We need a pneumatic rotary module for our catalogue. Our customers build small handling machines. They want to turn a gripper half a turn and back without its hoses and sensor leads wrapping round the machine. We expect about 1,200 a year. It's a premium product: reliability sells it, but the price can't run away. We're a machine shop making handling components. There's no money for casting or moulding tools, and one fitter builds each unit at a bench.

It swings 180°, each end adjustable by 3° either way from outside with hand tools. I want 3 N m at 6 bar and 4 N m at 8 bar; machine air runs from 4.5 to 8 bar. A swing takes 0.5 s with a centred 3 kg tool of up to 0.012 kg m², and it must land softly. With the air on, the tool must sit at either end without play. The tool face has to take 800 N pressing straight down and 10 N m of tilt. The controller needs a signal at both ends and in the middle.

Four air lines on 6 mm tube and four sensor signals must reach the tool. The machine side has two four-pin M12 leads, and the tool's sensors have three-pin M8 plugs. The machine plate holds the unit by two M5 screws 56 mm apart with 10 mm centring sleeves. Tools use two M5 screws 19 mm apart with 8 mm sleeves. Leaving out connectors, air fittings and sensors, the standing body must fit 175 x 95 mm, with the tool face no higher than 145 mm. Keep it under 2.7 kg. It has to be IP67 with the connectors mated, and work from 5 to 60 °C.

The designer's answer:

**What the half turn demands**

I start with the swing. If the tool speeds up for half of the 0.5 s and slows for the other half, it peaks at 2π/0.5 = 12.6 rad/s. The acceleration is 50 rad/s², which takes 0.012 x 50 = 0.6 N m. The 3 N m rating therefore sizes the drive, and the landing sizes the cushioning: the tool arrives with up to ½ x 0.012 x 12.6² = 0.95 J.

A vane drive is compact enough. A 20 mm wide vane between radii of 13 and 29 mm gives about 4 N m at 6 bar. But it seals along straight edges and corners, and it needs a separate arm to carry adjustable, damped stops. Pistons seal on round bores, and a stop can stand directly in front of each one, so I choose racks and a pinion.

One piston would need a 28 mm bore for the same torque. It would push the pinion sideways and leave the tooth play open at the ends. Two 20 mm pistons, one each side of the pinion, push in opposite directions, so their forces on the bearings cancel while both drive. When one lands, the other keeps pushing and closes the play, which would otherwise be 0.12 mm at the teeth, or 0.6°.

Each piston gives 314 mm² x 0.6 MPa = 188 N. On a 12 mm pitch radius the pair gives 4.5 N m. I estimate 1.05 N m lost in seals, bands, teeth and bearings, leaving about 3.5 N m. The pinion has 24 teeth of module 1. It can't be much smaller, because the tool's air passages inside it reach 8.6 mm from the axis; a 10 mm pitch radius would put the tooth roots at 8.75 mm. A larger one lengthens the stroke, which is now π x 12 = 37.7 mm.

**Two stops at one end**

A stop with its damper stands 31.5 mm out from the housing. One at each end would make 117 + 2 x 31.5 = 180 mm, too long. Each piston therefore gets one stop, both at the same end, and a flat 8 mm cover closes the other. This also puts both settings on one side.

Each stop is a sleeve screwed into the housing on an M27 x 1 thread, and that end of the piston runs inside it. A 19 mm hexagon on the stop cover turns it. One turn is 1 mm, or 4.8°, and there is 1 mm of room either way. A slit shell clamps both sleeves, with one screw from above for each. A rim on each sleeve is caught behind the shell, so a loose stop can't be wound out under pressure.

The piston lands on a steel ring after a bought M12 hydraulic damper has slowed it. At 8 bar the two pistons add 2 x 251 N x 7.5 mm = 3.8 J over the damper's working stroke. With the tool's 0.95 J that makes 4.7 J, and the damper is rated for 5 J. The average force is about 4.7 J / 7.5 mm = 630 N. The landing piston's own air supplies 251 N of it, so the teeth carry about 380 N. On the 10 mm wide tip of a rack tooth that is roughly 100 MPa in bending. Case-hardened 16MnCr5 loaded both ways bears about 0.7 x 430 = 300 MPa in fatigue, so even a peak of twice the average passes. While the damper works, both racks load the pinion the same way, with about 630 N together, which its two bearings share.

**The pinion as shaft, manifold and cable duct**

The pinion is 92 mm long. Four air passages surround an 8.1 mm central bore for the wires. It runs in a 6805 bearing above the teeth and a 6904 below, centres 37 mm apart, so 10 N m of tilt puts 270 N on each. The 6904 takes all thrust. A quarter of its 3.65 kN static rating is 910 N, against the 800 N asked for. The shaft's shoulder there is only 0.7 mm high, so a shim ring spreads the load over the bearing's inner ring. A second shim lies under the outer ring, and the fitter picks both to leave at most 0.02 mm of end play.

Below the housing, a distributor surrounds the pinion's 20 mm spindle. Five seals separate four air grooves, one for each tool line. PTFE glide rings do the rubbing. The metal bore is 20.3 mm round a 19.96 mm spindle, so that the two stay apart when the shaft tilts.

For the signals a slip ring is the alternative, but half a turn doesn't need one. Twelve thin single wires run from the M12 plugs through a clip, round a slack coil in the base and up the pinion. Keyed connectors join them to the four M8 sockets under the flange's lid. The wires lie untwisted at mid-swing and take a quarter turn each way.

**Making 1,200 a year without moulds**

The housing is 6063 extrusion. About 140 m of profile a year brings the arched front, the switch slots and the long air channels with it. It is then milled, bored and hard anodised, because one seal of each piston runs in it. The flange, distributor, cable chamber, brackets and far cover are milled 6061. The stop sleeves, stop covers and clamp shell, with their small or fine threads, are 7075. The lid is laser-cut sheet. Three closed-cell EPDM gaskets are die-cut.

The three position signals come from bought inductive sensors on equal brackets round the neck. Two steel cams carry the lobes. The start lobe has its own cam, so each end signal can be set to suit its stop.

**Building and opening it**

The pistons go in from the far end with only their head seals fitted. Each is pushed on until its bare end stands out, gets its second seal and band there, and the sleeve is screwed in over them. No seal then crosses the gear opening. A wave spring is laid in the upper bearing's seat. The pinion is lowered in at its timing mark and held down against the spring, followed by the lower bearing, retaining ring, far cover, clamp shell, stop covers, distributor and cable chamber. Two M5 x 60 screws, reached from above, hold housing and base together. For service, the lid comes off and the connectors part. The flange then lifts off and bares those screws.

**Check against the brief**

- Swing of 180° with 3° adjustment: drawn with 4.8° either way, using a spanner and a hexagon key, but 3° isn't shown yet. The spare 1.8° is 0.38 mm, and the general tolerances allow ±0.3 mm each on the housing and piston lengths, so these need closer limits.
- 3 N m at 6 bar and 4 N m at 8 bar: about 3.5 and 4.6 N m after estimated friction, taken to grow with the pressure; to be tested.
- 0.5 s a swing: to be tested. The air needed is small, about 20 litres of free air a minute while swinging.
- Soft landing with the largest tool: 4.7 of 5 J on paper; to be tested. That margin is thin, so users at 8 bar must respect the inertia limit and set the flow controls. Swinging without pause also brings each damper 17 kJ an hour, which its maker must confirm; otherwise a stronger one is needed.
- No play at the ends: met in the swing, up to an outside torque of 141 N x 12 mm = 1.7 N m at 4.5 bar and 2.3 N m at 6 bar. Above that the second piston gives way and the play opens. The bearings' own small clearance would still let the tool tilt slightly, as the racks press the pinion one way only, with up to 251 N on each bearing at 8 bar. A wave spring under the upper bearing's outer ring therefore loads both bearings. At an estimated contact angle of 15°, 1.25 x 251 x tan 15° = 84 N keeps half the balls loaded, and the tool and the turning parts weigh 35 N. That makes 119 N, and the spring gives 150 N; the tilt that remains is to be tested. A strong push or tilt from outside can still overcome the spring: above about 115 N downward, the tool moves through the 0.02 mm that the shims leave and the lower bearing's own axial clearance, by estimate another 0.1 mm. The buyer must say what loads act at the ends; beyond these limits it takes larger pistons or preloaded angular-contact bearings.
- 800 N and 10 N m: met, with 910 N allowed on the lower bearing. Thrust puts 19 MPa on the shaft's shoulder, about 3% of its yield. Tilt puts up to about 450 N on one M4 flange screw, whose proof load is 5.1 kN in class 8.8.
- Signals at both ends and the middle: met, with a gap of 1.1 mm at each lobe against an assured sensing distance of 0.81 x 2 = 1.6 mm. Resetting the end cam also shifts the middle signal.
- Four air lines and four signals, with the given connectors: met. Leakage is to be tested.
- Machine and tool interfaces: met, with threads and centring seats at 56 and 19 mm.
- Size: met, 157.5 x 84 mm with a stop fully out, tool face at 128.5 mm.
- Mass: met. Adding up the pieces gives about 2.4 kg, to be weighed.
- IP67 and 5 to 60 °C: to be tested.
- No casting or moulding tools, one fitter: met, though the housing needs an extrusion die, its price still to be agreed, and picking shims and threading twelve wires take bench time.
- Reliability: not shown. The buyer has to name a life in swings, and seals, dampers and wires must be run to it.
- Cost: not costed; parts, machining and bench time must be priced before release.

The wires are the weak spot. With a single turn of coil, a quarter turn over about 250 mm would be 360° a metre, exactly their rating. With both stops set 3° out it would become 372°, slightly over. The coil therefore has two turns, one lying on the other and both passing under the cable clip. The second adds about 90 mm, which brings the twist down to 93° / 0.34 m = 274° a metre. A flexing test has to show whether the wires last or need a still longer coil.

design.py (build123d, millimetres) builds the pieces and their assembly, and ends with product, the parts list, where each made piece names the folder of its shop programs. Its other words: bodies: what moves as one, the first standing still; joins: how the copies of a body hold; joints: a tree, each at 0 in the pose drawn; after: joints that move first; holds_by: the pair that keeps a setting, or hand, or load; stops: copies that meet at the end of a range; couples: gears, screws, belts and cables; followers: pushed along until they touch; cables: drawn only; order: each copy with the way it comes from, and how far; show: about six seconds of the product at work; stands: false if it is held, hung or bolted down; mounted: what a wall, door or bench holds; part_of: the larger machine; yearly: how many are made in a year; spec: the ratings, loads, sizes and flows of such a product; drives: what moves each axis; tools: tool points with their payload; tolerances: datums, sizes and fits that matter, by piece. Part 1 of 3:

FILE: design.py
"""Pneumatic 180 degree swivel module: two rack pistons turn a hollow pinion, which carries air and signals to the tool flange."""
import math
from collections import namedtuple

from build123d import *


# ---- heights above the mounting face
CHAMBER_H, DIST_H, HOUSING_H, NECK_H, FLANGE_H = 25.5, 16.5, 52, 15, 19.5
Z_HOUSING = CHAMBER_H + DIST_H
Z_AXIS = Z_HOUSING + HOUSING_H / 2  # the pistons' level
Z_DECK = Z_HOUSING + HOUSING_H
Z_FLANGE = Z_DECK + NECK_H
Z_TOOL = Z_FLANGE + FLANGE_H

# ---- drive: 2 x 188 N at 6 bar on a radius of 12 give 4.5 N m; by estimate the four lip seals take 0.35, glide rings 0.35, bands, teeth and bearings 0.35
SWING = 180
MODULE, TEETH, FACE_W, PRESSURE_ANGLE, BACKLASH, TOOTH_LEAD = 1, 24, 12, 20, 0.06, 1
BORE = 20
BORE_Y = 19.5
PITCH_R = MODULE * TEETH / 2
STROKE = math.radians(SWING) * PITCH_R

# ---- housing, about its middle
HOUSING_L, HOUSING_W, END_CHAMFER, BACK_R = 117, 84, 0.8, 1
END_X, SIDE_Y, TOP_Z = HOUSING_L / 2, HOUSING_W / 2, HOUSING_H / 2
FRONT_R, FRONT_Y = 30.7, -12  # the arched front and its centre
SLOT_D, SLOT_MOUTH, SLOT_R, SLOT_ANGLES = 4.2, 3.2, 28.9, (19, 34.5)  # C-slots for 4 mm magnetic switches
VEE_R, VEE_ANGLE, VEE_OPEN = 29.6, 52, 124
LABEL_L, LABEL_W, LABEL_DEEP, LABEL_T = 44, 11.5, 0.4, 0.2
CHANNEL_Y, CHANNEL_Z, CHANNEL_D = 37.5, 20.5, 4.2  # supply channels: A above, B below
CHANNEL_TAP_L = (5.5, 10.5)  # at the far end the tap runs on past the cross drillings
SEAL_BORE, SEAL_BORE_L, LINER_BORE, LINER_BORE_L = 29, 27.5, 25, 48.7  # seats of the stop sleeves
SLEEVE_THREAD, SLEEVE_PITCH, SLEEVE_TAP_L, SLEEVE_CORE_L = 27, 1, 38, 39.7
MOUTH, LEAD, SLIP = 0.7, 0.3, 0.04  # lead-ins for seals and for seats, and the play of a slip fit
GEAR_ROOM, LOWER_RELIEF, RELIEF_H = 27, 32, 1.5
SPRING_D, SPRING_BORE, SPRING_H = 36.5, 30.5, 1.5  # the upper bearing floats in its seat on a wave spring, which gives 150 N at this height and loads both bearings
# The lower bearing takes all thrust: a quarter of its static rating of 3.65 kN is 910 N, against the rated 800.
UPPER_BEARING, UPPER_W, LOWER_BEARING, LOWER_W = (25, 28.8, 29.3, 37), 7, (20, 25.5, 31.5, 37), 9  # 6805 and 6904
Z_UPPER, Z_LOWER = 83, 45  # their undersides
SUPPORT_D, SUPPORT_T, SHIM_BORE, SHIM_T = 28, 1, 31, 0.5  # a ring against each ring of the 6904, picked at assembly to leave 0.02 of end play at most
TRACK_D, TRACK_L = 37.2, 3.7  # the neck seal's track, hard anodised and honed, above the bare bearing seat
MOUNT_X, MOUNT_CB, MOUNT_CB_DEEP, MOUNT_CHAMFER = 28, 10, 19, 0.5
DROP_AT = (-34, -8)  # the plugged drilling in the top, which feeds the front sleeve
CROSS_Z, CROSS_X, PORT_A_X, PORT_B_X, RISER_Y, FEED_R = 18.3, -36.2, 52, -45, 36.2, 12.5  # air drillings

# ---- rack piston, about its middle
PISTON_L, PISTON_D, RACK_L, RACK_GAPS = 77, 19.7, 58, 17
RACK_LINE = BORE_Y - PITCH_R
SEAL_AT, SEAL_W, SEAL_ROOT = 36, 2.6, 16
BAND_AT, BAND_W, BAND_ROOT = 32.2, 3, 17
CUP_D, CUP_DEEP, CORE_D, CORE_DEEP = 13, 10.5, 10, 52.5
HEAD_S, STUB_SEAT, STUB_L, BOND_GAP = RACK_L / 2, 10.5, 8, 0.06  # beyond the rack the piston is aluminium, which leaves the magnet's field free
MAGNET_D, MAGNET_T, MAGNET_SUNK = 12, 4, 0.2  # in the front piston; it gives 4.4 and 3.8 mT in the C-slots, where a switch needs 2 to 3
STOP_X = -(PISTON_L + STROKE) / 2  # where a piston lands

# ---- stops
SHELL_R, SHELL_T, SHELL_GAP = 21, 7.5, 1  # each stop goes this gap either way, 4.8 degrees, which leaves the rated 3 after all tolerances
SLIT_Z, SLIT_W, SPLIT_W, PINCH_Y, PINCH_CB, SHELL_SCREW_Z = 15.7, 1.5, 0.5, 3.5, 2.6, -15
SLIT_END, SLIT_TURN, SLIT_LEG = 9, 60, 3  # behind each cover the slit turns down into the bore, so that the jaw bears close to its screw
COLLAR_X = -END_X - SHELL_T - SHELL_GAP  # where cover and sleeve meet
COLLAR_D, COLLAR_L, CATCH_D, CATCH_L = 36, 7.5, 37, 0.8  # the shell catches this rim, so that no stop is screwed out under pressure
SEAT_PLAY, COLLAR_PLAY, GROOVE_W, GROOVE_DEEP = 0.12, 0.1, 1.9, 1.25  # seats with room for two coats, and grooves for 1.5 mm O-rings
OUTER_SEAL_S, WAIST_S, THREAD_S, LINER_S, INNER_SEAL_S, NOSE_S, SLEEVE_L = 11.7, 13.6, 36.5, 45, 51.3, 53.5, 55.9  # along the sleeve
NOSE_D, RECESS_D, RECESS_L = 22, 25, 7
GALLERY_D, GALLERY_W, WAY_R, WAY_D, FLUTE_R, FLUTE_D, FLUTE_L = 22.4, 3, 11.6, 1.5, 10.9, 3, 9.5  # four air ways in the wall leave the bore unbroken
STOP_RING_T, STOP_NOSE_D, STOP_NOSE_R, STOP_RING_BORE, STOP_SLOT_W, STOP_SLOT_DEEP = 2.5, 18, 0.8, 12.6, 3, 1
COVER_D, COVER_T, COVER_PCD, COVER_SCREWS, COVER_CB = 38.5, 6, 31.5, 6, 2.7
HEX_AF, HEX_L, CAP_D, CAP_END_D, CAP_L, CAP_R = 19, 7.5, 18.8, 17.8, 9.5, 2
SPIGOT_L, SPIGOT_SEAL_S = RECESS_L - STOP_RING_T - 0.05, 2.2
DAMPER_D, DAMPER_L, DAMPER_STROKE, DAMPER_RESERVE, ROD_D, BUTTON_D, BUTTON_T = 12, 35, 8, 0.5, 4, 9, 4
DAMPER_X = STOP_X + CUP_DEEP - BUTTON_T - DAMPER_RESERVE  # its front face
DAMPER_TAP_L, DAMPER_TAIL = 22, 3.5  # it is tightened with its plain tail on the floor of the cap

# ---- far cover
FAR_R, FAR_T, FAR_FILLET = 18.5, 8, 6
FAR_SCREW_Z, FAR_CB, FAR_SEAL_D, FAR_SEAL_DEEP = (-10, 0, 10), 4.4, 31, 1.1

# ---- pinion and neck
Z_PINION, PILOT = 18, 1  # its lower end, and how far it enters the flange
PINION_L = Z_FLANGE + PILOT - Z_PINION
WAIST_D, ABUTMENT_D, ABUTMENT_L, PASSAGE_XY, PASSAGE_D, PASSAGE_PORT = 21.4, 27, 1, 4.9, 3.3, 2.4
SPINDLE_D, HEAD_D = LOWER_BEARING[0] - SLIP, UPPER_BEARING[0] - SLIP  # each bearing slides freely up to its seat
SEAT_OVER = 0.01  # ground to h5 from here, the seats are the bearing makers' k5
LOWER_SEAT_D, UPPER_SEAT_D = LOWER_BEARING[0] + SEAT_OVER, UPPER_BEARING[0] + SEAT_OVER
CABLE_BORE, TUBING_D, TUBING_BORE = 8.1, 8, 7
GRIP_HOLE, GRIP_BORE, GRIP_IN = 7.7, 3.2, 6  # the grip is squeezed between this hole and the leads' twelve wires
MARK_D, MARK_DEEP, MARK_R, MARK_ANGLE = 2, 0.6, 10.5, 245  # the timing mark on the pinion's top
GLIDE_T, GLIDE_W = 0.3, 1.7  # PTFE glide rings between the turning seals' O-rings and their tracks
CLIP_T, CLIP_GROOVE, CLIP_SLOT = 1.2, 19, 1.3  # DIN 471
BOLT_R, DOWEL_D, DOWEL_L, DOWEL_IN = 9.5, 4, 10, 6.5
NECK_D, NECK_STAND, NECK_STEP_D, NECK_FOOT_D, NECK_FOOT, NECK_SEAL_Z, NECK_SEAL_ROOT = 36.7, 2.5, 31, 28.5, 0.4, 2.2, 34
NECK_PRESS = 0.03  # the ring is pressed on, and draws off with the bearing
Z_NECK, Z_CAM = Z_UPPER + UPPER_W, Z_DECK + 3.5
CAM_D, CAM_H, LOBE_R, LOW_LOBE_R, LOBE_FILLET = 32, 6.6, 20.5, 18.2, 2.1
# The cam ring marks the swing's end and, with a low lobe that the end sensors miss, its middle; the start cam above it marks the start.
# Each is turned to suit its own stop and locked by its own screw. As drawn, a lobe reaches its sensor's axis 2 degrees before the stop.
LOBES = ((-37, -17, LOBE_R), (170, 190, LOW_LOBE_R))
START_LOBE, START_H, FINGER_L, FINGER_GAP = (17, 37, LOBE_R), 4.6, 6.4, 0.2  # its lobe reaches down beside the cam ring
CAM_SCREW_L = 4

# ---- sensors
SENSOR_ANGLES, SENSOR_Z, SENSOR_GAP = (145, 90, 35), 7.5, 1.1
SENSOR_TIPS = [r + SENSOR_GAP for r in (LOBE_R, LOW_LOBE_R, LOBE_R)]
BARREL_D, BARREL_L, COUPLING_L, ELBOW_D, ELBOW_S, LEAD_D, LEAD_L = 8, 36, 5, 11, 45.6, 3.7, 25
LEAD_TILTS = (0, 2.5, 0)  # a lead points where its sensor's thread was set
BRACKET_IN, BRACKET_OUT, BRACKET_W, BRACKET_H = 21.7, 38, 20, 13.5
TAB_T, TAB_SLIT, TAB_HINGE = 3, 1.3, (-8.5, -5.5)  # the slit tab jams the sensor's thread
JAW_Y, JAW_Z, JAW_SLIT, BRACKET_SCREW_X, BRACKET_SCREW_Y, TAB_SCREW_Z = 3.3, 8, 1.5, 26, 6.5, 3.3
BRACKET_SEATS = (10, JAW_Z)  # both screw heads bear on solid metal and leave the sensor free to be set

# ---- flange and lid
FLANGE_L, FLANGE_W = 68, 70
LID_L, LID_W, LID_T, EAR_L, EAR_W, EAR_R, LID_FILLET, LID_PLAY = 46.2, 64.6, 3, 63.6, 10.6, 4.8, 3.7, 0.3
LID_DEEP = LID_T + 0.15  # the tool seats on the flange, never on the lid
LID_SCREW_X, LID_SCREW_Y = 27, 26.5
BOSS_D, BOSS_PLAY, SEAT_D, SEAT_DEEP, HEAD_DEEP = 10, 0.2, 8, 3, 4.2
BOSS_GROOVE_D, BOSS_GROOVE_W = 11.6, 1.3  # in each of the lid's holes an O-ring is squeezed by a fifth on its boss
GASKET_T, GASKET_SEAT, GASKET_RIM = 1.5, 1, 3  # closed-cell EPDM, squeezed by a third
FLOOR_Z, WIRE_HOLE, FACE_SEAL_D, FACE_SEAL_DEEP = 6.2, 7, 5.5, 0.75
WIRE_LEAD = 0.4  # the leads turn with the flange, and rest on this broken edge of the wire hole
SUMP_Y, SUMP_Z = 18, 2  # the pocket is deeper beyond the air ducts
LINK_X, LINK_Y = 9, 11.5  # where the leads enter their four connectors, which pass the wire hole and the liner
DUCT_D, DUCT_Z, TOP_PORT_X, TOP_PORT_Y, TOP_SEAL_D, TOP_SEAL_DEEP = 2.5, 4.1, 27, 5.7, 5.7, 0.8
# A top port is shut by its plug. To feed a tool without hoses the plug comes out, and the tool's foot squeezes the port's O-ring by a fifth.
SIDE_PORT_Y, SIDE_PORT_Z, SOCKET_X, SOCKET_Z = 6.1, 11.7, 19, 10.4
BREATHER_X, BREATHER_Z, BREATHER_D, BREATHER_SUNK = 11.8, 2, 2.5, 0.3
POROUS_D, BREATHER_L, VENT_D, VENT_L = 2.4, 3, 1.5, 7  # the porous plug lies on a shoulder, bonded round its side with a paste epoxy

# ---- base
BASE_D, BASE_W = 84, 50
INLET_X, INLET_Z, SIDE_PLUG_Y, SIDE_PLUG_X, SIDE_PLUG_CB = 9, DIST_H / 2, -18, -36, 5.5
ROTARY_Z, ROTARY_PITCH, ROTARY_BORE, ROTARY_ROOT, AIR_GROOVE_W = -4.5, 5, 20.3, 23.1, 1.5  # five seals with four air grooves between; the lands stay clear of the spindle as it tilts in its bearings
WELL_Y, CRESCENT_D, CRESCENT_OUT = 10.7, 16, 6.5  # each air groove swells out to its own upright drilling
HUB_D, HUB_L, REGISTER_L, CLIP_ROOM_D, CLIP_ROOM_L = 33, 7, Z_LOWER - SHIM_T - Z_HOUSING, 28.8, 1.2
DIST_SEAL_D, DIST_GROOVE, DIST_SEAL_DEEP, DIST_PIN, PIN_D, PIN_L = 39, (38.5, 42.5), 1.15, (35.5, 0), 3, 8
BAY_WALL, BAY_R, BAY_X, BAY_RIB, BAY_FLOOR, BAY_DEEP = 2.5, 23, 15.5, 9, 2.5, (9.5, 14)  # weight-saving bays in distributor and housing
BUSH_D, BUSH_BORE, BUSH_L, BUSH_SEAT, BUSH_SEAL_D = 8, 5.5, 5, 2.7, 10.5  # centring sleeves, each in an O-ring that shuts its screw hole off
RIM, FLOOR_T, RIB_W, ROOM_R, PAD_W, PAD_Y, LEDGE_H, LEDGE_CORNER = 1.5, 2.5, 12, 3.2, 8, -14, 10, (-13, -2)
FOOT_SEAT_D, FOOT_SEAT_DEEP = 10, 2.5  # H7 seats round the two M5 threads that hold the unit
BLOCK_L, BLOCK_T, BLOCK_H, BLOCK_X, BLOCK_Z = 50, 16, 25, -8.75, 13
PLUG_X, BLOCK_SCREW_X, BLOCK_SCREW_Z, BLOCK_CB = 9.5, 20.8, 2, 3.1
WINDOW_L, WINDOW_H, WINDOW_DEEP, BLOCK_WINDOW_DEEP, PLUG_THREAD, PLUG_PITCH = 28, 12, 5, 6, 14, 1
P_CLIP_D, P_CLIP_W, P_CLIP_T, P_CLIP_SCREW, P_CLIP_END, P_CLIP_Y = 3.2, 10, 1.2, 10.5, 15.5, -8
WIRE_D, CABLE_D, CABLE_GAP, BEND_R, LOOP_R = 0.9, 1.5, 0.75, 6, 8  # a lead is three loose wires, and all twelve lie 3.6 across
COIL_AT, COIL_R, COIL_LEVELS = (3.5, 2), 14.5, (4.5, 4.5, 4.5, 8.1, 8.1, 8.1, 8.1, 11.7, 12)  # the leads' slack coil of two turns, and its height at each quarter turn

UP, DOWN = (Align.CENTER, Align.CENTER, Align.MIN), (Align.CENTER, Align.CENTER, Align.MAX)
PX, NX, PY, NY, PZ, NZ = (1, 0, 0), (-1, 0, 0), (0, 1, 0), (0, -1, 0), (0, 0, 1), (0, 0, -1)
SIDES, CORNERS = (-1, 1), ((-1, -1), (1, -1), (1, 1), (-1, 1))
COARSE = {2.5: 0.45, 3: 0.5, 4: 0.7, 5: 0.8}
CLEAR = {2.5: 2.9, 3: 3.4, 4: 4.5, 5: 5.5}
COUNTERBORE = {2.5: 4.9, 3: 6, 4: 7.5}
SUNK_HEAD = 6.72  # ISO 10642 M3
POINT = math.tan(math.radians(20)) / 2  # length of a 140 degree drill point, in diameters

# A hole starts at "at" and runs "way". kind: drill, flat (bottom), seat (flat and bored) or ream. A thread is drawn at its major diameter. lead: the chamfer of its mouth.
Drilling = namedtuple("Drilling", "at way d depth kind thread thread_l pitch lead", defaults=("drill", 0, 0, 0, 0))


def tapped(at, way, size, length, depth=None, pitch=None, kind="drill"):
    pitch = pitch or COARSE[size]
    return Drilling(at, way, round(size - pitch, 2), depth or round(length + 2 * pitch, 1), kind, size, length, pitch)


def screw_hole(at, way, size, through, head):
    """A clearance hole with the counterbore for a socket head."""
    return [Drilling(at, way, CLEAR[size], through + 0.5), Drilling(at, way, COUNTERBORE[size], head, "flat")]


def polar(r, angle):
    return r * math.cos(math.radians(angle)), r * math.sin(math.radians(angle))


def half_section(points):
    """The sketch of a turned shape from (diameter, z) corners."""
    with BuildSketch(Plane.XZ, mode=Mode.PRIVATE) as section:
        Polygon(*[(d / 2, z) for d, z in points], align=None)
    return section.sketch


def drills(holes):
    """The room that these holes take."""
    tools = []
    for h in holes:
        plain = [(h.d + 2 * h.lead, 0), (h.d, h.lead)] if h.lead else [(h.d, 0)]
        mouth = [(h.thread, 0), (h.thread, h.thread_l), (h.d, h.thread_l)] if h.thread else plain
        bottom = [(h.d, h.depth), (0, h.depth + (0 if h.kind in ("flat", "seat") else POINT * h.d))]
        face = Face(Wire.make_polygon([(d / 2, 0, z) for d, z in [(0, 0), *mouth, *bottom]]))
        tools.append(Plane(h.at, z_dir=h.way).location * Solid.revolve(face, 360, Axis.Z))
    return tools


def groove(d, root, z, width):
    """Corners of a groove about z, for a profile that runs toward +z."""
    return [(d, z - width / 2), (root, z - width / 2), (root, z + width / 2), (d, z + width / 2)]


# ================================================================ housing
BRACKET_SCREWS = [(Rot(Z=a) * Pos(BRACKET_SCREW_X, s * BRACKET_SCREW_Y)).position for a in SENSOR_ANGLES for s in SIDES]
# Channel A feeds the front piston's stop end and the back piston's far end; channel B feeds the other two chambers.
CHANNEL_ENDS = [tapped((s * END_X, CHANNEL_Y, t * CHANNEL_Z), (-s, 0, 0), 5, length) for s, length in zip(SIDES, CHANNEL_TAP_L) for t in SIDES]
UPRIGHTS = [tapped((*DROP_AT, TOP_Z), NZ, 4, 4.2, TOP_Z - 4), tapped((PORT_A_X, RISER_Y, TOP_Z), NZ, 4, 6, TOP_Z + 1),
            tapped((PORT_B_X, RISER_Y, -TOP_Z), PZ, 4, 6, TOP_Z + 1), tapped((PORT_A_X, FEED_R - BORE_Y + 0.5, -TOP_Z), PZ, 4, 4.2, TOP_Z + 1)]
CROSSINGS = [tapped((CROSS_X, SIDE_Y, CROSS_Z), NY, 5, 5.2, 49.3), tapped((PORT_A_X, SIDE_Y, -CROSS_Z), NY, 5, 5.2, 49)]
DRIVE_PORTS = [tapped((PORT_A_X, SIDE_Y, 0), NY, 5, 5.2, 10), tapped((PORT_B_X, SIDE_Y, 0), NY, 5, 5.2, 10)]
HOUSING_HOLES = [
    *CHANNEL_ENDS, *UPRIGHTS, *CROSSINGS, *DRIVE_PORTS,
    *[Drilling((END_X, s * BORE_Y + FEED_R, 0), NX, DUCT_D, 7.5) for s in SIDES],
    *[tapped((END_X, 0, z), NX, 4, 9.6) for z in FAR_SCREW_Z],
    tapped((-END_X, 0, SHELL_SCREW_Z), PX, 5, 10),
    *[tapped((p.X, p.Y, TOP_Z), NZ, 2.5, 7) for p in BRACKET_SCREWS],
    *[Drilling((s * MOUNT_X, 0, TOP_Z), NZ, CLEAR[5], HOUSING_H + 0.5) for s in SIDES],
    *[Drilling((s * MOUNT_X, 0, TOP_Z), NZ, MOUNT_CB, MOUNT_CB_DEEP, "flat", lead=MOUNT_CHAMFER) for s in SIDES],
    Drilling((*DIST_PIN, -TOP_Z), PZ, PIN_D + SLIP, PIN_L / 2 + 1, "ream", lead=LEAD),
]


def housing_outline():
    with BuildSketch(mode=Mode.PRIVATE) as outline:
        with Locations((FRONT_Y, 0)):
            Circle(FRONT_R)
            Rectangle(HOUSING_W, HOUSING_H, align=(Align.MIN, Align.CENTER))
        Rectangle(HOUSING_W, HOUSING_H, mode=Mode.INTERSECT)
        fillet(outline.vertices().group_by(Axis.X)[-1], BACK_R)
    return outline.sketch


def housing_section():
    """The extruded profile without its two bores."""
    outline = housing_outline()
    with BuildSketch(mode=Mode.PRIVATE) as section:
        add(outline)
        for side in SIDES:
            for angle in SLOT_ANGLES:
                with Locations(Pos(FRONT_Y, 0) * Rot(Z=180 + side * angle) * Pos(SLOT_R, 0)):
                    Circle(SLOT_D / 2, mode=Mode.SUBTRACT)
                    Rectangle(SLOT_D, SLOT_MOUTH, align=(Align.MIN, Align.CENTER), mode=Mode.SUBTRACT)
            with Locations(Pos(FRONT_Y, 0) * Rot(Z=180 + side * VEE_ANGLE) * Pos(VEE_R, 0)):
                Polygon((0, 0), polar(4, -VEE_OPEN / 2), polar(4, VEE_OPEN / 2), align=None, mode=Mode.SUBTRACT)
            with Locations((CHANNEL_Y, side * CHANNEL_Z)):
                Circle(CHANNEL_D / 2, mode=Mode.SUBTRACT)
    return section.sketch


def bays(side):
    """The two bays at one end of the joint between housing and distributor."""
    with BuildSketch(mode=Mode.PRIVATE) as pair:
        Circle(BASE_D / 2 - BAY_WALL)
        Rectangle(2 * BASE_D, BASE_W - 2 * BAY_WALL, mode=Mode.INTERSECT)
        Circle(BAY_R, mode=Mode.SUBTRACT)
        Rectangle(2 * BASE_D, BAY_RIB, mode=Mode.SUBTRACT)
        with Locations((side * BAY_X, 0)):
            Rectangle(BASE_D, BASE_D, align=(Align.MAX if side > 0 else Align.MIN, Align.CENTER), mode=Mode.SUBTRACT)
        if side < 0:  # metal for the side plug's drilling
            with Locations((0, SIDE_PLUG_Y + 4)):
                Rectangle(2 * BASE_D, BASE_W, align=(Align.CENTER, Align.MAX), mode=Mode.SUBTRACT)
        fillet(pair.vertices(), ROOM_R)
    return pair.sketch


def make_housing():
    upper, lower = Z_UPPER - SPRING_H - Z_AXIS, Z_LOWER + LOWER_W - Z_AXIS
    top, foot, core = UPPER_BEARING[3], LOWER_BEARING[3], SLEEVE_THREAD - SLEEVE_PITCH
    pinion_bore = half_section([
        (0, -TOP_Z), (foot + 2 * LEAD, -TOP_Z), (foot, LEAD - TOP_Z), (foot, lower), (LOWER_RELIEF, lower), (LOWER_RELIEF, lower + RELIEF_H),
        (GEAR_ROOM, lower + RELIEF_H), (GEAR_ROOM, upper), (top, upper),
        (top, TOP_Z - TRACK_L), (TRACK_D, TOP_Z - TRACK_L), (TRACK_D, TOP_Z - LEAD), (TRACK_D + 2 * LEAD, TOP_Z), (0, TOP_Z)])
    with BuildPart() as piston_bore:
        revolve(half_section([
            (0, 0), (SEAL_BORE + 2 * MOUTH, 0), (SEAL_BORE, MOUTH), (SEAL_BORE, SEAL_BORE_L), (SLEEVE_THREAD, SEAL_BORE_L), (SLEEVE_THREAD, SLEEVE_TAP_L),
            (core, SLEEVE_TAP_L), (core, SLEEVE_CORE_L), (LINER_BORE, SLEEVE_CORE_L + 0.5), (LINER_BORE, LINER_BORE_L), (BORE, LINER_BORE_L),
            (BORE, HOUSING_L - MOUTH), (BORE + 2 * MOUTH, HOUSING_L), (0, HOUSING_L)]), Axis.Z)
    with BuildPart() as arch:
        with Locations(Plane.YZ * Pos(FRONT_Y, 0)):
            Cylinder(FRONT_R, HOUSING_L)
            chamfer(arch.edges().filter_by(GeomType.CIRCLE), END_CHAMFER)
            Box(HOUSING_W, 2 * HOUSING_H, 2 * HOUSING_L, align=(Align.MIN, Align.CENTER, Align.CENTER))
    with BuildPart() as housing:
        Box(HOUSING_L, HOUSING_W, HOUSING_H)
        fillet(housing.edges().filter_by(Axis.X).group_by(Axis.Y)[-1], BACK_R)
        chamfer([edge for end in housing.faces().filter_by(Axis.X) for edge in end.edges()], END_CHAMFER)
        add(arch.part, mode=Mode.INTERSECT)
        extrude(Plane.YZ * (housing_outline() - housing_section()), END_X + 1, both=True, mode=Mode.SUBTRACT)
        with Locations(*[Plane.YZ.offset(-END_X) * Pos(s * BORE_Y, 0) for s in SIDES]):
            add(piston_bore.part, mode=Mode.SUBTRACT)
        revolve(pinion_bore, Axis.Z, mode=Mode.SUBTRACT)
        add(drills(HOUSING_HOLES), mode=Mode.SUBTRACT)
        for side, deep in zip(SIDES, BAY_DEEP):
            extrude(Pos(Z=-TOP_Z) * bays(side), deep, dir=PZ, mode=Mode.SUBTRACT)
        with BuildSketch(Plane.XZ.offset(SIDE_Y)):
            SlotOverall(LABEL_L, LABEL_W)
        extrude(amount=-LABEL_DEEP, mode=Mode.SUBTRACT)
    return housing.part


def make_far_cover():
    with BuildPart() as cover:
        with BuildSketch():
            SlotCenterToCenter(2 * BORE_Y, 2 * FAR_R)
        extrude(amount=FAR_T)
        fillet(cover.faces().sort_by(Axis.Z)[-1].edges(), FAR_FILLET)
        with GridLocations(2 * BORE_Y, 0, 2, 1):  # each holds an O-ring and joins a feed hole to its bore
            Cylinder(FAR_SEAL_D / 2, FAR_SEAL_DEEP, align=UP, mode=Mode.SUBTRACT)
        add(drills(FAR_HOLES), mode=Mode.SUBTRACT)
    return cover.part


FAR_HOLES = [h for z in FAR_SCREW_Z for h in screw_hole((0, z, FAR_T), NZ, 4, FAR_T, FAR_CB)]

# ================================================================ pistons and pinion
PISTON_OUTSIDE = [(PISTON_D - 0.8, -PISTON_L / 2), (PISTON_D, 0.4 - PISTON_L / 2),
                  *groove(PISTON_D, SEAL_ROOT, -SEAL_AT, SEAL_W), *groove(PISTON_D, BAND_ROOT, -BAND_AT, BAND_W),
                  (PISTON_D, HEAD_S - LEAD), (PISTON_D - 2 * LEAD, HEAD_S)]
PISTON_HOLES = [Drilling((0, 0, -PISTON_L / 2), PZ, CUP_D, CUP_DEEP, "flat"), Drilling((0, 0, HEAD_S), NZ, CORE_D, CORE_DEEP)]
STUB_HOLE = Drilling((0, 0, HEAD_S), NZ, STUB_SEAT, STUB_L + 0.5, "seat", lead=LEAD)
HEAD_L, STUB_D = PISTON_L / 2 - HEAD_S, STUB_SEAT - BOND_GAP
HEAD_OUTSIDE = [(STUB_D - 0.8, -STUB_L), (STUB_D, 0.4 - STUB_L), (STUB_D, 0), (PISTON_D, 0),
                *groove(PISTON_D, BAND_ROOT, BAND_AT - HEAD_S, BAND_W), *groove(PISTON_D, SEAL_ROOT, SEAL_AT - HEAD_S, SEAL_W),
                (PISTON_D, HEAD_L - 0.4), (PISTON_D - 0.8, HEAD_L)]
MAGNET_SEAT = Drilling((0, 0, HEAD_L), NZ, MAGNET_D + 0.1, MAGNET_T + MAGNET_SUNK, "flat")


def make_piston_head():
    """Bonded into the rack; the air only ever presses it on to its shoulder."""
    with BuildPart() as head:
        revolve(half_section([(0, -STUB_L), *HEAD_OUTSIDE, (0, HEAD_L)]), Axis.Z)
        add(drills([MAGNET_SEAT]), mode=Mode.SUBTRACT)
    return head.part


def make_rack_piston():
    lean = math.tan(math.radians(PRESSURE_ANGLE))
    half = math.pi * MODULE / 4 + BACKLASH / 2
    root, out = -1.25 * MODULE, 1.5 * MODULE
    with BuildPart() as piston:
        revolve(half_section([(0, -PISTON_L / 2), *PISTON_OUTSIDE, (0, HEAD_S)]), Axis.Z)
        with BuildSketch(Plane.XZ):
            with Locations((RACK_LINE + MODULE, 0)):
                Rectangle(PISTON_D, RACK_L, align=(Align.MIN, Align.CENTER))
            with Locations((RACK_LINE, 0)):
                with GridLocations(0, math.pi * MODULE, 1, RACK_GAPS):
                    Polygon((root, -half - root * lean), (out, -half - out * lean), (out, half + out * lean), (root, half + root * lean), align=None)
        extrude(amount=PISTON_D, both=True, mode=Mode.SUBTRACT)
        add(drills([*PISTON_HOLES, STUB_HOLE]), mode=Mode.SUBTRACT)
    return piston.part


def gear_outline():
    base, tip, root = PITCH_R * math.cos(math.radians(PRESSURE_ANGLE)), PITCH_R + MODULE, PITCH_R - 1.25 * MODULE

    def roll(r):
        angle = math.acos(base / r)
        return math.degrees(math.tan(angle) - angle)

    radii = [base + (tip - base) * (k / 5) ** 1.5 for k in range(6)]
    halves = [math.degrees((math.pi * MODULE / 2 - BACKLASH) / (2 * PITCH_R)) + roll(PITCH_R) - roll(r) for r in radii]
    with BuildSketch(mode=Mode.PRIVATE) as gear:
        with BuildLine():
            for middle in (k * 360 / TEETH for k in range(TEETH)):
                for side in SIDES:
                    Line(polar(root, middle + side * halves[0]), polar(base, middle + side * halves[0]))
                    Spline([polar(r, middle + side * a) for r, a in zip(radii, halves)])
                CenterArc((0, 0), tip, middle - halves[-1], 2 * halves[-1])
                CenterArc((0, 0), root, middle + halves[0], 360 / TEETH - 2 * halves[0])
        make_face()
    return gear.sketch


ROTARY_SEALS = [ROTARY_Z + k * ROTARY_PITCH for k in range(5)]  # above the distributor's underside
AIR_LEVELS = [z + ROTARY_PITCH / 2 for z in ROTARY_SEALS[:4]]
TEETH_FROM, CLIP_Z = Z_AXIS - FACE_W / 2 - Z_PINION, Z_LOWER - CLIP_T + CLIP_SLOT / 2 - Z_PINION
SHOULDER_Z, JOURNAL_Z, NECK_SEAT_Z = Z_LOWER + LOWER_W + SUPPORT_T - Z_PINION, Z_UPPER - Z_PINION, Z_CAM - Z_PINION
TIP_D = 2 * (PITCH_R + MODULE)
PASSAGE_PLUGS = [tapped((x * PASSAGE_XY, y * PASSAGE_XY, 0), PZ, 4, 4, PINION_L / 2 + 0.1) for x, y in CORNERS]
PINION_HOLES = [*PASSAGE_PLUGS, *[Drilling((x * PASSAGE_XY, y * PASSAGE_XY, PINION_L), NZ, PASSAGE_D, PINION_L / 2 + 0.1) for x, y in CORNERS],
                *[Drilling((*polar(LOWER_BEARING[0] / 2, math.degrees(math.atan2(y, x))), CHAMBER_H + z - Z_PINION), (-x, -y, 0), PASSAGE_PORT, 3) for (x, y), z in zip(CORNERS, AIR_LEVELS)],
                *[tapped((0, s * BOLT_R, PINION_L), NZ, 4, 7) for s in SIDES],
                *[Drilling((s * BOLT_R, 0, PINION_L), NZ, DOWEL_D, DOWEL_IN + 0.6, "ream", lead=LEAD) for s in SIDES],
                Drilling((*polar(MARK_R, MARK_ANGLE), PINION_L), NZ, MARK_D, MARK_DEEP)]


PINION_FOOT = [(SPINDLE_D - 1, 0), (SPINDLE_D, 1.2), (SPINDLE_D, CLIP_Z - CLIP_SLOT / 2)]
PINION_SEAT = [(LOWER_SEAT_D, CLIP_Z + CLIP_SLOT / 2), (LOWER_SEAT_D, SHOULDER_Z)]
PINION_WAIST = [(WAIST_D, SHOULDER_Z), (WAIST_D, JOURNAL_Z - ABUTMENT_L), (ABUTMENT_D, JOURNAL_Z - ABUTMENT_L), (ABUTMENT_D, JOURNAL_Z)]
PINION_HEAD = [(UPPER_SEAT_D, JOURNAL_Z), (UPPER_SEAT_D, NECK_SEAT_Z - 0.5), (HEAD_D, NECK_SEAT_Z), (HEAD_D, PINION_L - 0.4), (HEAD_D - 0.6, PINION_L)]
CABLE_WAY = [Drilling((0, 0, 0), PZ, CABLE_BORE, PINION_L - GRIP_IN - 0.5), Drilling((0, 0, PINION_L), NZ, GRIP_HOLE, GRIP_IN + 1, lead=LEAD)]


def make_pinion():
    with BuildPart() as pinion:
        clip_groove = [(CLIP_GROOVE, CLIP_Z + s * CLIP_SLOT / 2) for s in SIDES]
        revolve(half_section([(0, 0), *PINION_FOOT, *clip_groove, *PINION_SEAT, *PINION_WAIST, *PINION_HEAD, (0, PINION_L)]), Axis.Z)
        extrude(Pos(Z=TEETH_FROM) * gear_outline(), FACE_W, dir=PZ)
        # the teeth's lower ends lead into the racks
        revolve(half_section([(TIP_D - 2 * TOOTH_LEAD, TEETH_FROM), (TIP_D + 2 * TOOTH_LEAD, TEETH_FROM), (TIP_D + 2 * TOOTH_LEAD, TEETH_FROM + 2 * TOOTH_LEAD)]), Axis.Z, mode=Mode.SUBTRACT)
        add(drills(CABLE_WAY + PINION_HOLES), mode=Mode.SUBTRACT)
    return pinion.part


NECK_L, NECK_BORE = Z_CAM - Z_NECK, UPPER_SEAT_D - NECK_PRESS
NECK_TOP = Z_DECK + NECK_STAND - Z_NECK
NECK_OUTSIDE = [(NECK_FOOT_D, 0), (NECK_FOOT_D, NECK_FOOT), (NECK_D, NECK_FOOT), *groove(NECK_D, NECK_SEAL_ROOT, NECK_SEAL_Z, GROOVE_W),
                (NECK_D, NECK_TOP - 0.2), (NECK_D - 0.4, NECK_TOP), (NECK_STEP_D, NECK_TOP), (NECK_STEP_D, NECK_L)]
NECK_INSIDE = [(NECK_BORE + 0.8, 0), (NECK_BORE, 0.4), (NECK_BORE, NECK_L)]


def make_neck_ring():
    with BuildPart() as ring:
        revolve(half_section(NECK_OUTSIDE + NECK_INSIDE[::-1]), Axis.Z)
    return ring.part


CAM_BORE = UPPER_BEARING[0]
# Each cam's screw faces the front at the end of the swing that this cam marks.
CAM_SCREW, START_SCREW = (tapped((0, s * CAM_D / 2, h / 2), (0, -s, 0), 3, 5, 6) for s, h in ((1, CAM_H), (-1, START_H)))


def lobe_outline(start, end, r):
    with BuildSketch(mode=Mode.PRIVATE) as sector:
        with BuildLine():
            Polyline(polar(r, end), (0, 0), polar(r, start))
            CenterArc((0, 0), r, start, end - start)
        make_face()
    return sector.sketch


def cam_outline(lobes):
    sectors = [lobe_outline(*lobe) for lobe in lobes]
    with BuildSketch(mode=Mode.PRIVATE) as outline:
        add(sectors)
        Circle(CAM_D / 2)
        fillet([v for v in outline.vertices() if abs(math.hypot(v.X, v.Y) - CAM_D / 2) < 0.01 and abs(v.Y) > 0.01], LOBE_FILLET)
    return outline.sketch


def finger_outline():
    sector = lobe_outline(*START_LOBE)
    with BuildSketch(mode=Mode.PRIVATE) as outline:
        add(sector)
        Circle(CAM_D / 2 + FINGER_GAP, mode=Mode.SUBTRACT)
    return outline.sketch


def make_cam_ring():
    with BuildPart() as cam:
        extrude(cam_outline(LOBES), CAM_H, dir=PZ)
        add(drills([Drilling((0, 0, 0), PZ, CAM_BORE, CAM_H, "seat", lead=LEAD), CAM_SCREW]), mode=Mode.SUBTRACT)
    return cam.part


def make_start_cam():
    with BuildPart() as cam:
        extrude(cam_outline([START_LOBE]), START_H, dir=PZ)
        extrude(finger_outline(), FINGER_L, dir=NZ)
        add(drills([Drilling((0, 0, 0), PZ, CAM_BORE, START_H, "seat", lead=LEAD), START_SCREW]), mode=Mode.SUBTRACT)
    return cam.part


# ================================================================ stops: z runs into the housing
LAND_D, LINER_D, SLEEVE_COLLAR = SEAL_BORE - SEAT_PLAY, LINER_BORE - SEAT_PLAY, COLLAR_D - COLLAR_PLAY
CATCH_S = COLLAR_L - CATCH_L
SLEEVE_OUTSIDE = [(SLEEVE_COLLAR - 0.6, 0), (SLEEVE_COLLAR, 0.3), (SLEEVE_COLLAR, CATCH_S), (CATCH_D, CATCH_S), (CATCH_D, COLLAR_L), (LAND_D, COLLAR_L),
                  *groove(LAND_D, SEAL_BORE - 2 * GROOVE_DEEP, OUTER_SEAL_S, GROOVE_W), (LAND_D, WAIST_S),
                  (GALLERY_D, WAIST_S), (GALLERY_D, WAIST_S + GALLERY_W), (LINER_D, WAIST_S + GALLERY_W),
                  (LINER_D, THREAD_S), (SLEEVE_THREAD, THREAD_S), (SLEEVE_THREAD, LINER_S - 1), (LINER_D, LINER_S),
                  *groove(LINER_D, LINER_BORE - 2 * GROOVE_DEEP, INNER_SEAL_S, GROOVE_W), (LINER_D, NOSE_S), (NOSE_D, SLEEVE_L)]
SLEEVE_INSIDE = [(RECESS_D + 1, 0), (RECESS_D, 0.8), (RECESS_D, RECESS_L), (BORE, RECESS_L), (BORE, SLEEVE_L - MOUTH), (BORE + 0.8, SLEEVE_L)]
COVER_SCREW_AT = [polar(COVER_PCD / 2, k * 360 / COVER_SCREWS) for k in range(COVER_SCREWS)]
SLEEVE_HOLES = [*[tapped((*p, 0), PZ, 2.5, COLLAR_L + 1, COLLAR_L + 2) for p in COVER_SCREW_AT],
                *[Drilling((*polar(FLUTE_R, a), 0), PZ, FLUTE_D, FLUTE_L, "flat") for a in range(0, 360, 90)],
                *[Drilling((*polar(WAY_R, a), FLUTE_L), PZ, WAY_D, WAIST_S + 0.5 - FLUTE_L) for a in range(0, 360, 90)]]


def make_stop_sleeve():
    """One end of a piston runs in it. A turn of its thread moves the stop 1 mm, which is 4.8 degrees."""
    with BuildPart() as sleeve:
        revolve(half_section(SLEEVE_OUTSIDE + SLEEVE_INSIDE[::-1]), Axis.Z)
        add(drills(SLEEVE_HOLES), mode=Mode.SUBTRACT)
    return sleeve.part


STOP_RING_S = RECESS_L - STOP_RING_T
STOP_RING_L = round(STOP_X - COLLAR_X - STOP_RING_S, 2)
STOP_RING_OUTSIDE = [(RECESS_D - 0.3, 0), (RECESS_D - 0.3, STOP_RING_T), (STOP_NOSE_D, STOP_RING_T), (STOP_NOSE_D, STOP_RING_L)]


def make_stop_ring():
    with BuildPart() as ring:
        revolve(half_section([(STOP_RING_BORE, 0), *STOP_RING_OUTSIDE, (STOP_RING_BORE, STOP_RING_L)]), Axis.Z)
        fillet(ring.edges().filter_by(GeomType.CIRCLE).group_by(Axis.Z)[1].sort_by(SortBy.RADIUS)[0], STOP_NOSE_R)
        with Locations((0, 0, STOP_RING_L)):  # lets air under the seated piston
            Box(RECESS_D, STOP_SLOT_W, STOP_SLOT_DEEP, align=DOWN, mode=Mode.SUBTRACT)
    return ring.part


CAP_Z, HEX_Z, HEX_CORNERS = -COVER_T - HEX_L - CAP_L, -COVER_T - HEX_L, 22.2
SPIGOT_D = RECESS_D - SEAT_PLAY
COVER_FRONT = [(CAP_END_D, CAP_Z), (CAP_D, HEX_Z), (HEX_AF + 0.4, HEX_Z), (HEX_CORNERS, HEX_Z + 0.8), (HEX_CORNERS, -COVER_T), (COVER_D - 0.6, -COVER_T), (COVER_D, 0.3 - COVER_T)]
COVER_BACK = [(COVER_D, -0.3), (COVER_D - 0.6, 0), (SPIGOT_D, 0), *groove(SPIGOT_D, RECESS_D - 2 * GROOVE_DEEP, SPIGOT_SEAL_S, GROOVE_W),
              (SPIGOT_D, SPIGOT_L - 0.4), (SPIGOT_D - 0.8, SPIGOT_L)]
DAMPER_SEAT = tapped((0, 0, SPIGOT_L), NZ, DAMPER_D, DAMPER_TAP_L, round(SPIGOT_L + COLLAR_X - DAMPER_X + DAMPER_L, 2), 1, "flat")
COVER_HOLES = [h for p in COVER_SCREW_AT for h in screw_hole((*p, -COVER_T), PZ, 2.5, COVER_T, COVER_CB)]


def make_stop_cover():
    with BuildPart() as cover:
        revolve(half_section([(0, CAP_Z), *COVER_FRONT, *COVER_BACK, (0, SPIGOT_L)]), Axis.Z)
        fillet(cover.faces().sort_by(Axis.Z)[0].edges(), CAP_R)
        with BuildSketch(Plane.XY.offset(-COVER_T)):
            Circle(HEX_AF)
            RegularPolygon(HEX_AF / 2, 6, major_radius=False, rotation=30, mode=Mode.SUBTRACT)
        extrude(amount=-HEX_L, mode=Mode.SUBTRACT)
        add(drills([DAMPER_SEAT, *COVER_HOLES]), mode=Mode.SUBTRACT)
    return cover.part


SHELL_HOLES = [*[Drilling((s * BORE_Y, 0, SHELL_T), NZ, CATCH_D + 0.2, CATCH_L + 2 * SHELL_GAP, "flat", lead=LEAD) for s in SIDES],
               Drilling((0, SHELL_SCREW_Z, SHELL_T), NZ, CLEAR[5], SHELL_T + 0.5),
               *[h for s in SIDES for h in screw_hole((s * PINCH_Y, SHELL_R, SHELL_T / 2), NY, 2.5, SHELL_R - SLIT_Z - SLIT_W, PINCH_CB)],
               *[tapped((s * PINCH_Y, SHELL_R, SHELL_T / 2), NY, 2.5, 9.3, 10) for s in SIDES]]


def make_clamp_shell():
    """Each top screw, tightened to 0.25 N m, draws one jaw down on the collar of a stop sleeve."""
    with BuildPart() as shell:
        with BuildSketch():
            SlotCenterToCenter(2 * BORE_Y, 2 * SHELL_R)
            with GridLocations(2 * BORE_Y, 0, 2, 1):
                Circle(COLLAR_D / 2, mode=Mode.SUBTRACT)
            with Locations((0, SLIT_Z + SLIT_W / 2)):
                SlotCenterToCenter(2 * SLIT_END, SLIT_W, mode=Mode.SUBTRACT)
                Rectangle(SPLIT_W, SHELL_R, align=(Align.CENTER, Align.MIN), mode=Mode.SUBTRACT)
                with Locations(*[Pos(s * SLIT_END, 0) * Rot(Z=s * (90 - SLIT_TURN)) for s in SIDES]):
                    Rectangle(SLIT_W, SLIT_LEG, align=(Align.CENTER, Align.MAX), mode=Mode.SUBTRACT)
        extrude(amount=SHELL_T)
        add(drills(SHELL_HOLES), mode=Mode.SUBTRACT)
    return shell.part


# ================================================================ flange
BOSSES = [polar(BOLT_R, a) for a in (0, 90, 180, 270)]
LID_SCREWS = [(x * LID_SCREW_X, y * LID_SCREW_Y) for x, y in CORNERS]
DUCTS = [tapped((x * FLANGE_L / 2, y * PASSAGE_XY, DUCT_Z), (-x, 0, 0), 3, 4.4, FLANGE_L / 2 - PASSAGE_XY) for x, y in CORNERS]
TOP_PORTS = [tapped((x * TOP_PORT_X, y * TOP_PORT_Y, FLANGE_H), NZ, 3, 5.2, FLANGE_H - DUCT_Z) for x, y in CORNERS]
SIDE_PORTS = [tapped((x * FLANGE_L / 2, y * SIDE_PORT_Y, SIDE_PORT_Z), (-x, 0, 0), 5, 5.2, 7.2) for x, y in CORNERS]
SOCKETS = [tapped((x * SOCKET_X, y * FLANGE_W / 2, SOCKET_Z), (0, -y, 0), 8, 7.5, 12, 0.5) for x, y in CORNERS]
SPARE_PORTS = [tapped((0, s * FLANGE_W / 2, SOCKET_Z), (0, -s, 0), 8, 8, 10, 1) for s in SIDES]
BREATHER = Drilling((BREATHER_X, -FLANGE_W / 2, BREATHER_Z), PY, BREATHER_D, BREATHER_L + BREATHER_SUNK, "flat")  # vents the wiring pocket
FLANGE_HOLES = [
    Drilling((0, 0, 0), PZ, CAM_BORE, PILOT, "seat", lead=LEAD),
    *DUCTS, *TOP_PORTS, *SIDE_PORTS, *SOCKETS, *SPARE_PORTS,
    *[Drilling(h.at, NZ, TOP_SEAL_D, TOP_SEAL_DEEP, "flat") for h in TOP_PORTS],
    *[Drilling((x * PASSAGE_XY, y * PASSAGE_XY, PILOT), PZ, DUCT_D, DUCT_Z - PILOT + 0.3) for x, y in CORNERS],
    *[Drilling((x * PASSAGE_XY, y * PASSAGE_XY, PILOT), PZ, FACE_SEAL_D, FACE_SEAL_DEEP, "flat") for x, y in CORNERS],
    Drilling((0, 0, PILOT), PZ, WIRE_HOLE, FLOOR_Z - PILOT + 0.5),
    *[h for s in SIDES for h in screw_hole((0, s * BOLT_R, FLANGE_H), NZ, 4, FLANGE_H - PILOT, HEAD_DEEP)],
    *[Drilling((s * BOLT_R, 0, PILOT), PZ, DOWEL_D + SLIP, DOWEL_L - DOWEL_IN + 0.8, "ream") for s in SIDES],
    *[tapped((s * BOLT_R, 0, FLANGE_H), NZ, 5, 10) for s in SIDES],  # the tool's two M5 threads, in 8 H7 centring seats
    *[Drilling((s * BOLT_R, 0, FLANGE_H), NZ, SEAT_D, SEAT_DEEP, "seat", lead=LEAD) for s in SIDES],
    *[tapped((*p, FLANGE_H - LID_DEEP), NZ, 3, 6.5) for p in LID_SCREWS],
    Drilling(BREATHER.at, PY, VENT_D, VENT_L), BREATHER,
]


def lid_outline(grow=0):
    with BuildSketch(mode=Mode.PRIVATE) as outline:
        with GridLocations(0, LID_W - EAR_W, 1, 2):
            RectangleRounded(EAR_L + 2 * grow, EAR_W + 2 * grow, EAR_R + grow)
        Rectangle(LID_L + 2 * grow, LID_W - EAR_W)
        fillet([v for v in outline.vertices() if abs(abs(v.X) - LID_L / 2 - grow) < 0.01], LID_FILLET - grow)
    return outline.sketch


def flange_room(inset):
    """The gasket's ledge, or further in the wiring pocket, round the four bosses."""
    with BuildSketch(mode=Mode.PRIVATE) as room:
        RectangleRounded(LID_L - 2 * inset, LID_W - 2 * inset, LID_FILLET)
        with Locations(*BOSSES):
            Circle(BOSS_D / 2, mode=Mode.SUBTRACT)
    return room.sketch


def flange_sumps():
    width = LID_W / 2 - GASKET_RIM - SUMP_Y
    with BuildSketch(mode=Mode.PRIVATE) as sumps:
        with GridLocations(0, 2 * SUMP_Y + width, 1, 2):
            RectangleRounded(LID_L - 2 * GASKET_RIM, width, LID_FILLET)
    return sumps.sketch


def make_flange():
    with BuildPart() as flange:
        Box(FLANGE_L, FLANGE_W, FLANGE_H, align=UP)
        with BuildSketch(Plane.XY.offset(FLANGE_H)):
            add(lid_outline(LID_PLAY))
            with Locations(*BOSSES):
                Circle(BOSS_D / 2, mode=Mode.SUBTRACT)
        extrude(amount=-LID_DEEP, mode=Mode.SUBTRACT)
        chamfer(flange.edges().group_by(Axis.Z)[-1], LEAD)  # on the bosses it leads the O-rings in
        extrude(Pos(Z=FLANGE_H) * flange_room(-LID_PLAY), -LID_DEEP - GASKET_SEAT, mode=Mode.SUBTRACT)
        extrude(Pos(Z=FLANGE_H) * flange_room(GASKET_RIM), FLOOR_Z - FLANGE_H, mode=Mode.SUBTRACT)
        extrude(Pos(Z=SUMP_Z) * flange_sumps(), FLOOR_Z, mode=Mode.SUBTRACT)
        add(drills([*FLANGE_HOLES, Drilling((0, 0, FLOOR_Z), NZ, WIRE_HOLE, 2 * WIRE_LEAD, "flat", lead=WIRE_LEAD)]), mode=Mode.SUBTRACT)
    return flange.part


def lid_blank(hole=BOSS_D + BOSS_PLAY):
    outline = lid_outline()
    with BuildSketch(mode=Mode.PRIVATE) as blank:
        add(outline)
        with Locations(*BOSSES):
            Circle(hole / 2, mode=Mode.SUBTRACT)
    return blank.sketch

def make_lid():
    with BuildPart() as lid:
        extrude(lid_blank(), LID_T)
        with Locations(*[(*p, LID_T / 2) for p in BOSSES]):
            Cylinder(BOSS_GROOVE_D / 2, BOSS_GROOVE_W, mode=Mode.SUBTRACT)
        with Locations(*[(*p, LID_T) for p in LID_SCREWS]):
            CounterSinkHole(CLEAR[3] / 2, SUNK_HEAD / 2, counter_sink_angle=90)
    return lid.part


def lid_gasket_outline():
    with BuildSketch(mode=Mode.PRIVATE) as frame:
        RectangleRounded(LID_L, LID_W, LID_FILLET)
        RectangleRounded(LID_L - 2 * GASKET_RIM, LID_W - 2 * GASKET_RIM, LID_FILLET, mode=Mode.SUBTRACT)
    return frame.sketch


def make_lid_gasket():
    with BuildPart() as gasket:
        extrude(lid_gasket_outline(), GASKET_T)
    return gasket.part


# ================================================================ base
WELLS = [tapped((x * INLET_X, y * WELL_Y, -HUB_L), PZ, 3, 3.8, HUB_L + max(z, INLET_Z) + 0.3) for (x, y), z in zip(CORNERS, AIR_LEVELS)]
INLETS = [tapped((x * INLET_X, y * BASE_W / 2, INLET_Z), (0, -y, 0), 5, 5.2, 7) for x, y in CORNERS]
SIDE_PLUG = tapped((SIDE_PLUG_X, SIDE_PLUG_Y, INLET_Z), PX, 3, 4.4, -SIDE_PLUG_X - INLET_X)  # a second way in to the first passage
CRESCENTS = [(*polar(CRESCENT_OUT, math.degrees(math.atan2(h.at[1], h.at[0]))), z) for h, z in zip(WELLS, AIR_LEVELS)]
DIST_HOLES = [*WELLS, *INLETS, SIDE_PLUG, *[Drilling(h.at, h.way, DUCT_D, BASE_W / 2 - WELL_Y) for h in INLETS],
              Drilling((SIDE_PLUG_X - 3.5, SIDE_PLUG_Y, INLET_Z), PX, SIDE_PLUG_CB, 3.5, "flat"),
              *[Drilling((s * MOUNT_X, 0, 0), PZ, CLEAR[5], DIST_H + 0.5) for s in SIDES],
              *[Drilling((s * MOUNT_X, 0, 0), PZ, BUSH_D + SLIP, BUSH_SEAT, "seat", lead=LEAD) for s in SIDES],
              Drilling((*DIST_PIN, DIST_H), NZ, PIN_D, PIN_L / 2 + 0.6, "ream", lead=LEAD)]
REGISTER_D, DIST_TOP = LOWER_BEARING[3] - SLIP, DIST_H + REGISTER_L
ROTARY_GROOVES = sorted([(z, GROOVE_W) for z in ROTARY_SEALS] + [(z, AIR_GROOVE_W) for z in AIR_LEVELS])


def base_outline(inset=0):
    with BuildSketch(mode=Mode.PRIVATE) as outline:
        Circle(BASE_D / 2 - inset)
        Rectangle(2 * BASE_D, BASE_W - 2 * inset, mode=Mode.INTERSECT)
        if inset:
            fillet(outline.vertices(), ROOM_R)
    return outline.sketch


def make_distributor():
    bore = half_section([(0, -HUB_L), (ROTARY_BORE, -HUB_L), *[p for z, w in ROTARY_GROOVES for p in groove(ROTARY_BORE, ROTARY_ROOT, z, w)],
                         (ROTARY_BORE, DIST_TOP - CLIP_ROOM_L - LEAD), (ROTARY_BORE + 2 * LEAD, DIST_TOP - CLIP_ROOM_L), (CLIP_ROOM_D, DIST_TOP - CLIP_ROOM_L), (CLIP_ROOM_D, DIST_TOP), (0, DIST_TOP)])
    with BuildPart() as body:
        extrude(base_outline(), DIST_H)
        chamfer(body.edges().group_by(Axis.Z)[0], LEAD)  # the seam between the two tiers
        Cylinder(HUB_D / 2, HUB_L, align=DOWN)
        Cylinder(REGISTER_D / 2, DIST_TOP, align=UP)
        chamfer(body.faces().sort_by(Axis.Z)[-1].edges(), LEAD)
        revolve(half_section(groove(*DIST_GROOVE, DIST_H, 2 * DIST_SEAL_DEEP)), Axis.Z, mode=Mode.SUBTRACT)
        revolve(bore, Axis.Z, mode=Mode.SUBTRACT)
        with Locations(*CRESCENTS):
            Cylinder(CRESCENT_D / 2, AIR_GROOVE_W, mode=Mode.SUBTRACT)
        add(drills(DIST_HOLES), mode=Mode.SUBTRACT)
        for side in SIDES:
            extrude(Pos(Z=BAY_FLOOR) * bays(side), DIST_H, dir=PZ, mode=Mode.SUBTRACT)
    return body.part


P_CLIP_AT = (BLOCK_X - P_CLIP_SCREW, P_CLIP_Y)
CHAMBER_HOLES = [*[tapped((s * MOUNT_X, 0, CHAMBER_H), NZ, 5, CHAMBER_H) for s in SIDES],
                 *[Drilling((s * MOUNT_X, 0, CHAMBER_H), NZ, BUSH_D + SLIP, BUSH_SEAT, "seat") for s in SIDES],
                 *[Drilling((s * MOUNT_X, 0, CHAMBER_H), NZ, BUSH_SEAL_D, FACE_SEAL_DEEP, "flat") for s in SIDES],
                 *[Drilling((s * MOUNT_X, 0, 0), PZ, FOOT_SEAT_D, FOOT_SEAT_DEEP, "seat", lead=LEAD) for s in SIDES],
                 *[tapped((BLOCK_X + s * BLOCK_SCREW_X, -BASE_W / 2, BLOCK_Z + BLOCK_SCREW_Z), PY, 3, 8) for s in SIDES],
                 tapped((*P_CLIP_AT, LEDGE_H), NZ, 4, 6.4)]


def chamber_seat():
    """The gasket's seat, inside the rim and round the two screw bosses."""
    outline = base_outline(RIM)
    with BuildSketch(mode=Mode.PRIVATE) as seat:
        add(outline)
        with GridLocations(2 * MOUNT_X, 0, 2, 1):
            Circle(RIB_W / 2, mode=Mode.SUBTRACT)
    return seat.sketch


def chamber_room(below_ledge=False):
    wall = RIM + GASKET_RIM
    with BuildSketch(mode=Mode.PRIVATE) as room:
        Circle(BASE_D / 2 - wall)
        Rectangle(2 * BASE_D, BASE_W - 2 * wall, mode=Mode.INTERSECT)
        with Locations(*[(s * (MOUNT_X + RIB_W / 2), 0) for s in SIDES]):
            Rectangle(2 * RIB_W, RIB_W, mode=Mode.SUBTRACT)
        with Locations((BLOCK_X + BLOCK_SCREW_X, PAD_Y)):
            Rectangle(PAD_W, BASE_W, align=(Align.CENTER, Align.MAX), mode=Mode.SUBTRACT)
        with Locations(LEDGE_CORNER if below_ledge else (BLOCK_X - BLOCK_SCREW_X + PAD_W / 2, PAD_Y)):
            Rectangle(BASE_D, BASE_W, align=(Align.MAX, Align.MAX), mode=Mode.SUBTRACT)
        fillet(room.vertices(), ROOM_R)
    return room.sketch


def make_cable_chamber():
    with BuildPart() as chamber:
        extrude(base_outline(), CHAMBER_H)
        for outline, floor in ((chamber_seat(), CHAMBER_H - GASKET_SEAT), (chamber_room(), LEDGE_H), (chamber_room(True), FLOOR_T)):
            extrude(Pos(Z=floor) * outline, CHAMBER_H, dir=PZ, mode=Mode.SUBTRACT)
        with BuildSketch(Plane.XZ.offset(BASE_W / 2)):
            with Locations((BLOCK_X, BLOCK_Z)):
                SlotOverall(WINDOW_L, WINDOW_H)
        extrude(amount=-WINDOW_DEEP, mode=Mode.SUBTRACT)
        add(drills(CHAMBER_HOLES), mode=Mode.SUBTRACT)
    return chamber.part


def chamber_gasket_outline():
    outer, inner = base_outline(RIM + 0.1), base_outline(RIM + 0.2 + GASKET_RIM)
    with BuildSketch(mode=Mode.PRIVATE) as outline:
        add(outer)
        add(inner, mode=Mode.SUBTRACT)
    return outline.sketch


def make_chamber_gasket():
    with BuildPart() as gasket:
        extrude(chamber_gasket_outline(), GASKET_T)
    return gasket.part


BLOCK_HOLES = [*[tapped((s * PLUG_X, 0, BLOCK_T), NZ, PLUG_THREAD, 8.5, 11, PLUG_PITCH, "flat") for s in SIDES],
               *[h for s in SIDES for h in screw_hole((s * BLOCK_SCREW_X, BLOCK_SCREW_Z, BLOCK_T), NZ, 3, BLOCK_T, BLOCK_CB)]]
BLOCK_SEAT_L, BLOCK_SEAT_H = WINDOW_L + 2 * GASKET_RIM + 0.4, WINDOW_H + 2 * GASKET_RIM + 0.4


def make_plug_block():
    with BuildPart() as block:
        Box(BLOCK_L, BLOCK_H, BLOCK_T, align=UP)
        for size, deep in (((BLOCK_SEAT_L, BLOCK_SEAT_H), GASKET_SEAT), ((WINDOW_L, WINDOW_H), BLOCK_WINDOW_DEEP)):
            with BuildSketch():
                SlotOverall(*size)
            extrude(amount=deep, mode=Mode.SUBTRACT)
        add(drills(BLOCK_HOLES), mode=Mode.SUBTRACT)
    return block.part


def block_gasket_outline():
    with BuildSketch(mode=Mode.PRIVATE) as outline:
        SlotOverall(BLOCK_SEAT_L - 0.2, BLOCK_SEAT_H - 0.2)
        SlotOverall(WINDOW_L, WINDOW_H, mode=Mode.SUBTRACT)
    return outline.sketch


def make_block_gasket():
    with BuildPart() as gasket:
        extrude(block_gasket_outline(), GASKET_T)
    return gasket.part


# ================================================================ sensor bracket: x runs out from the swivel axis
TAB_X = BRACKET_OUT - TAB_T
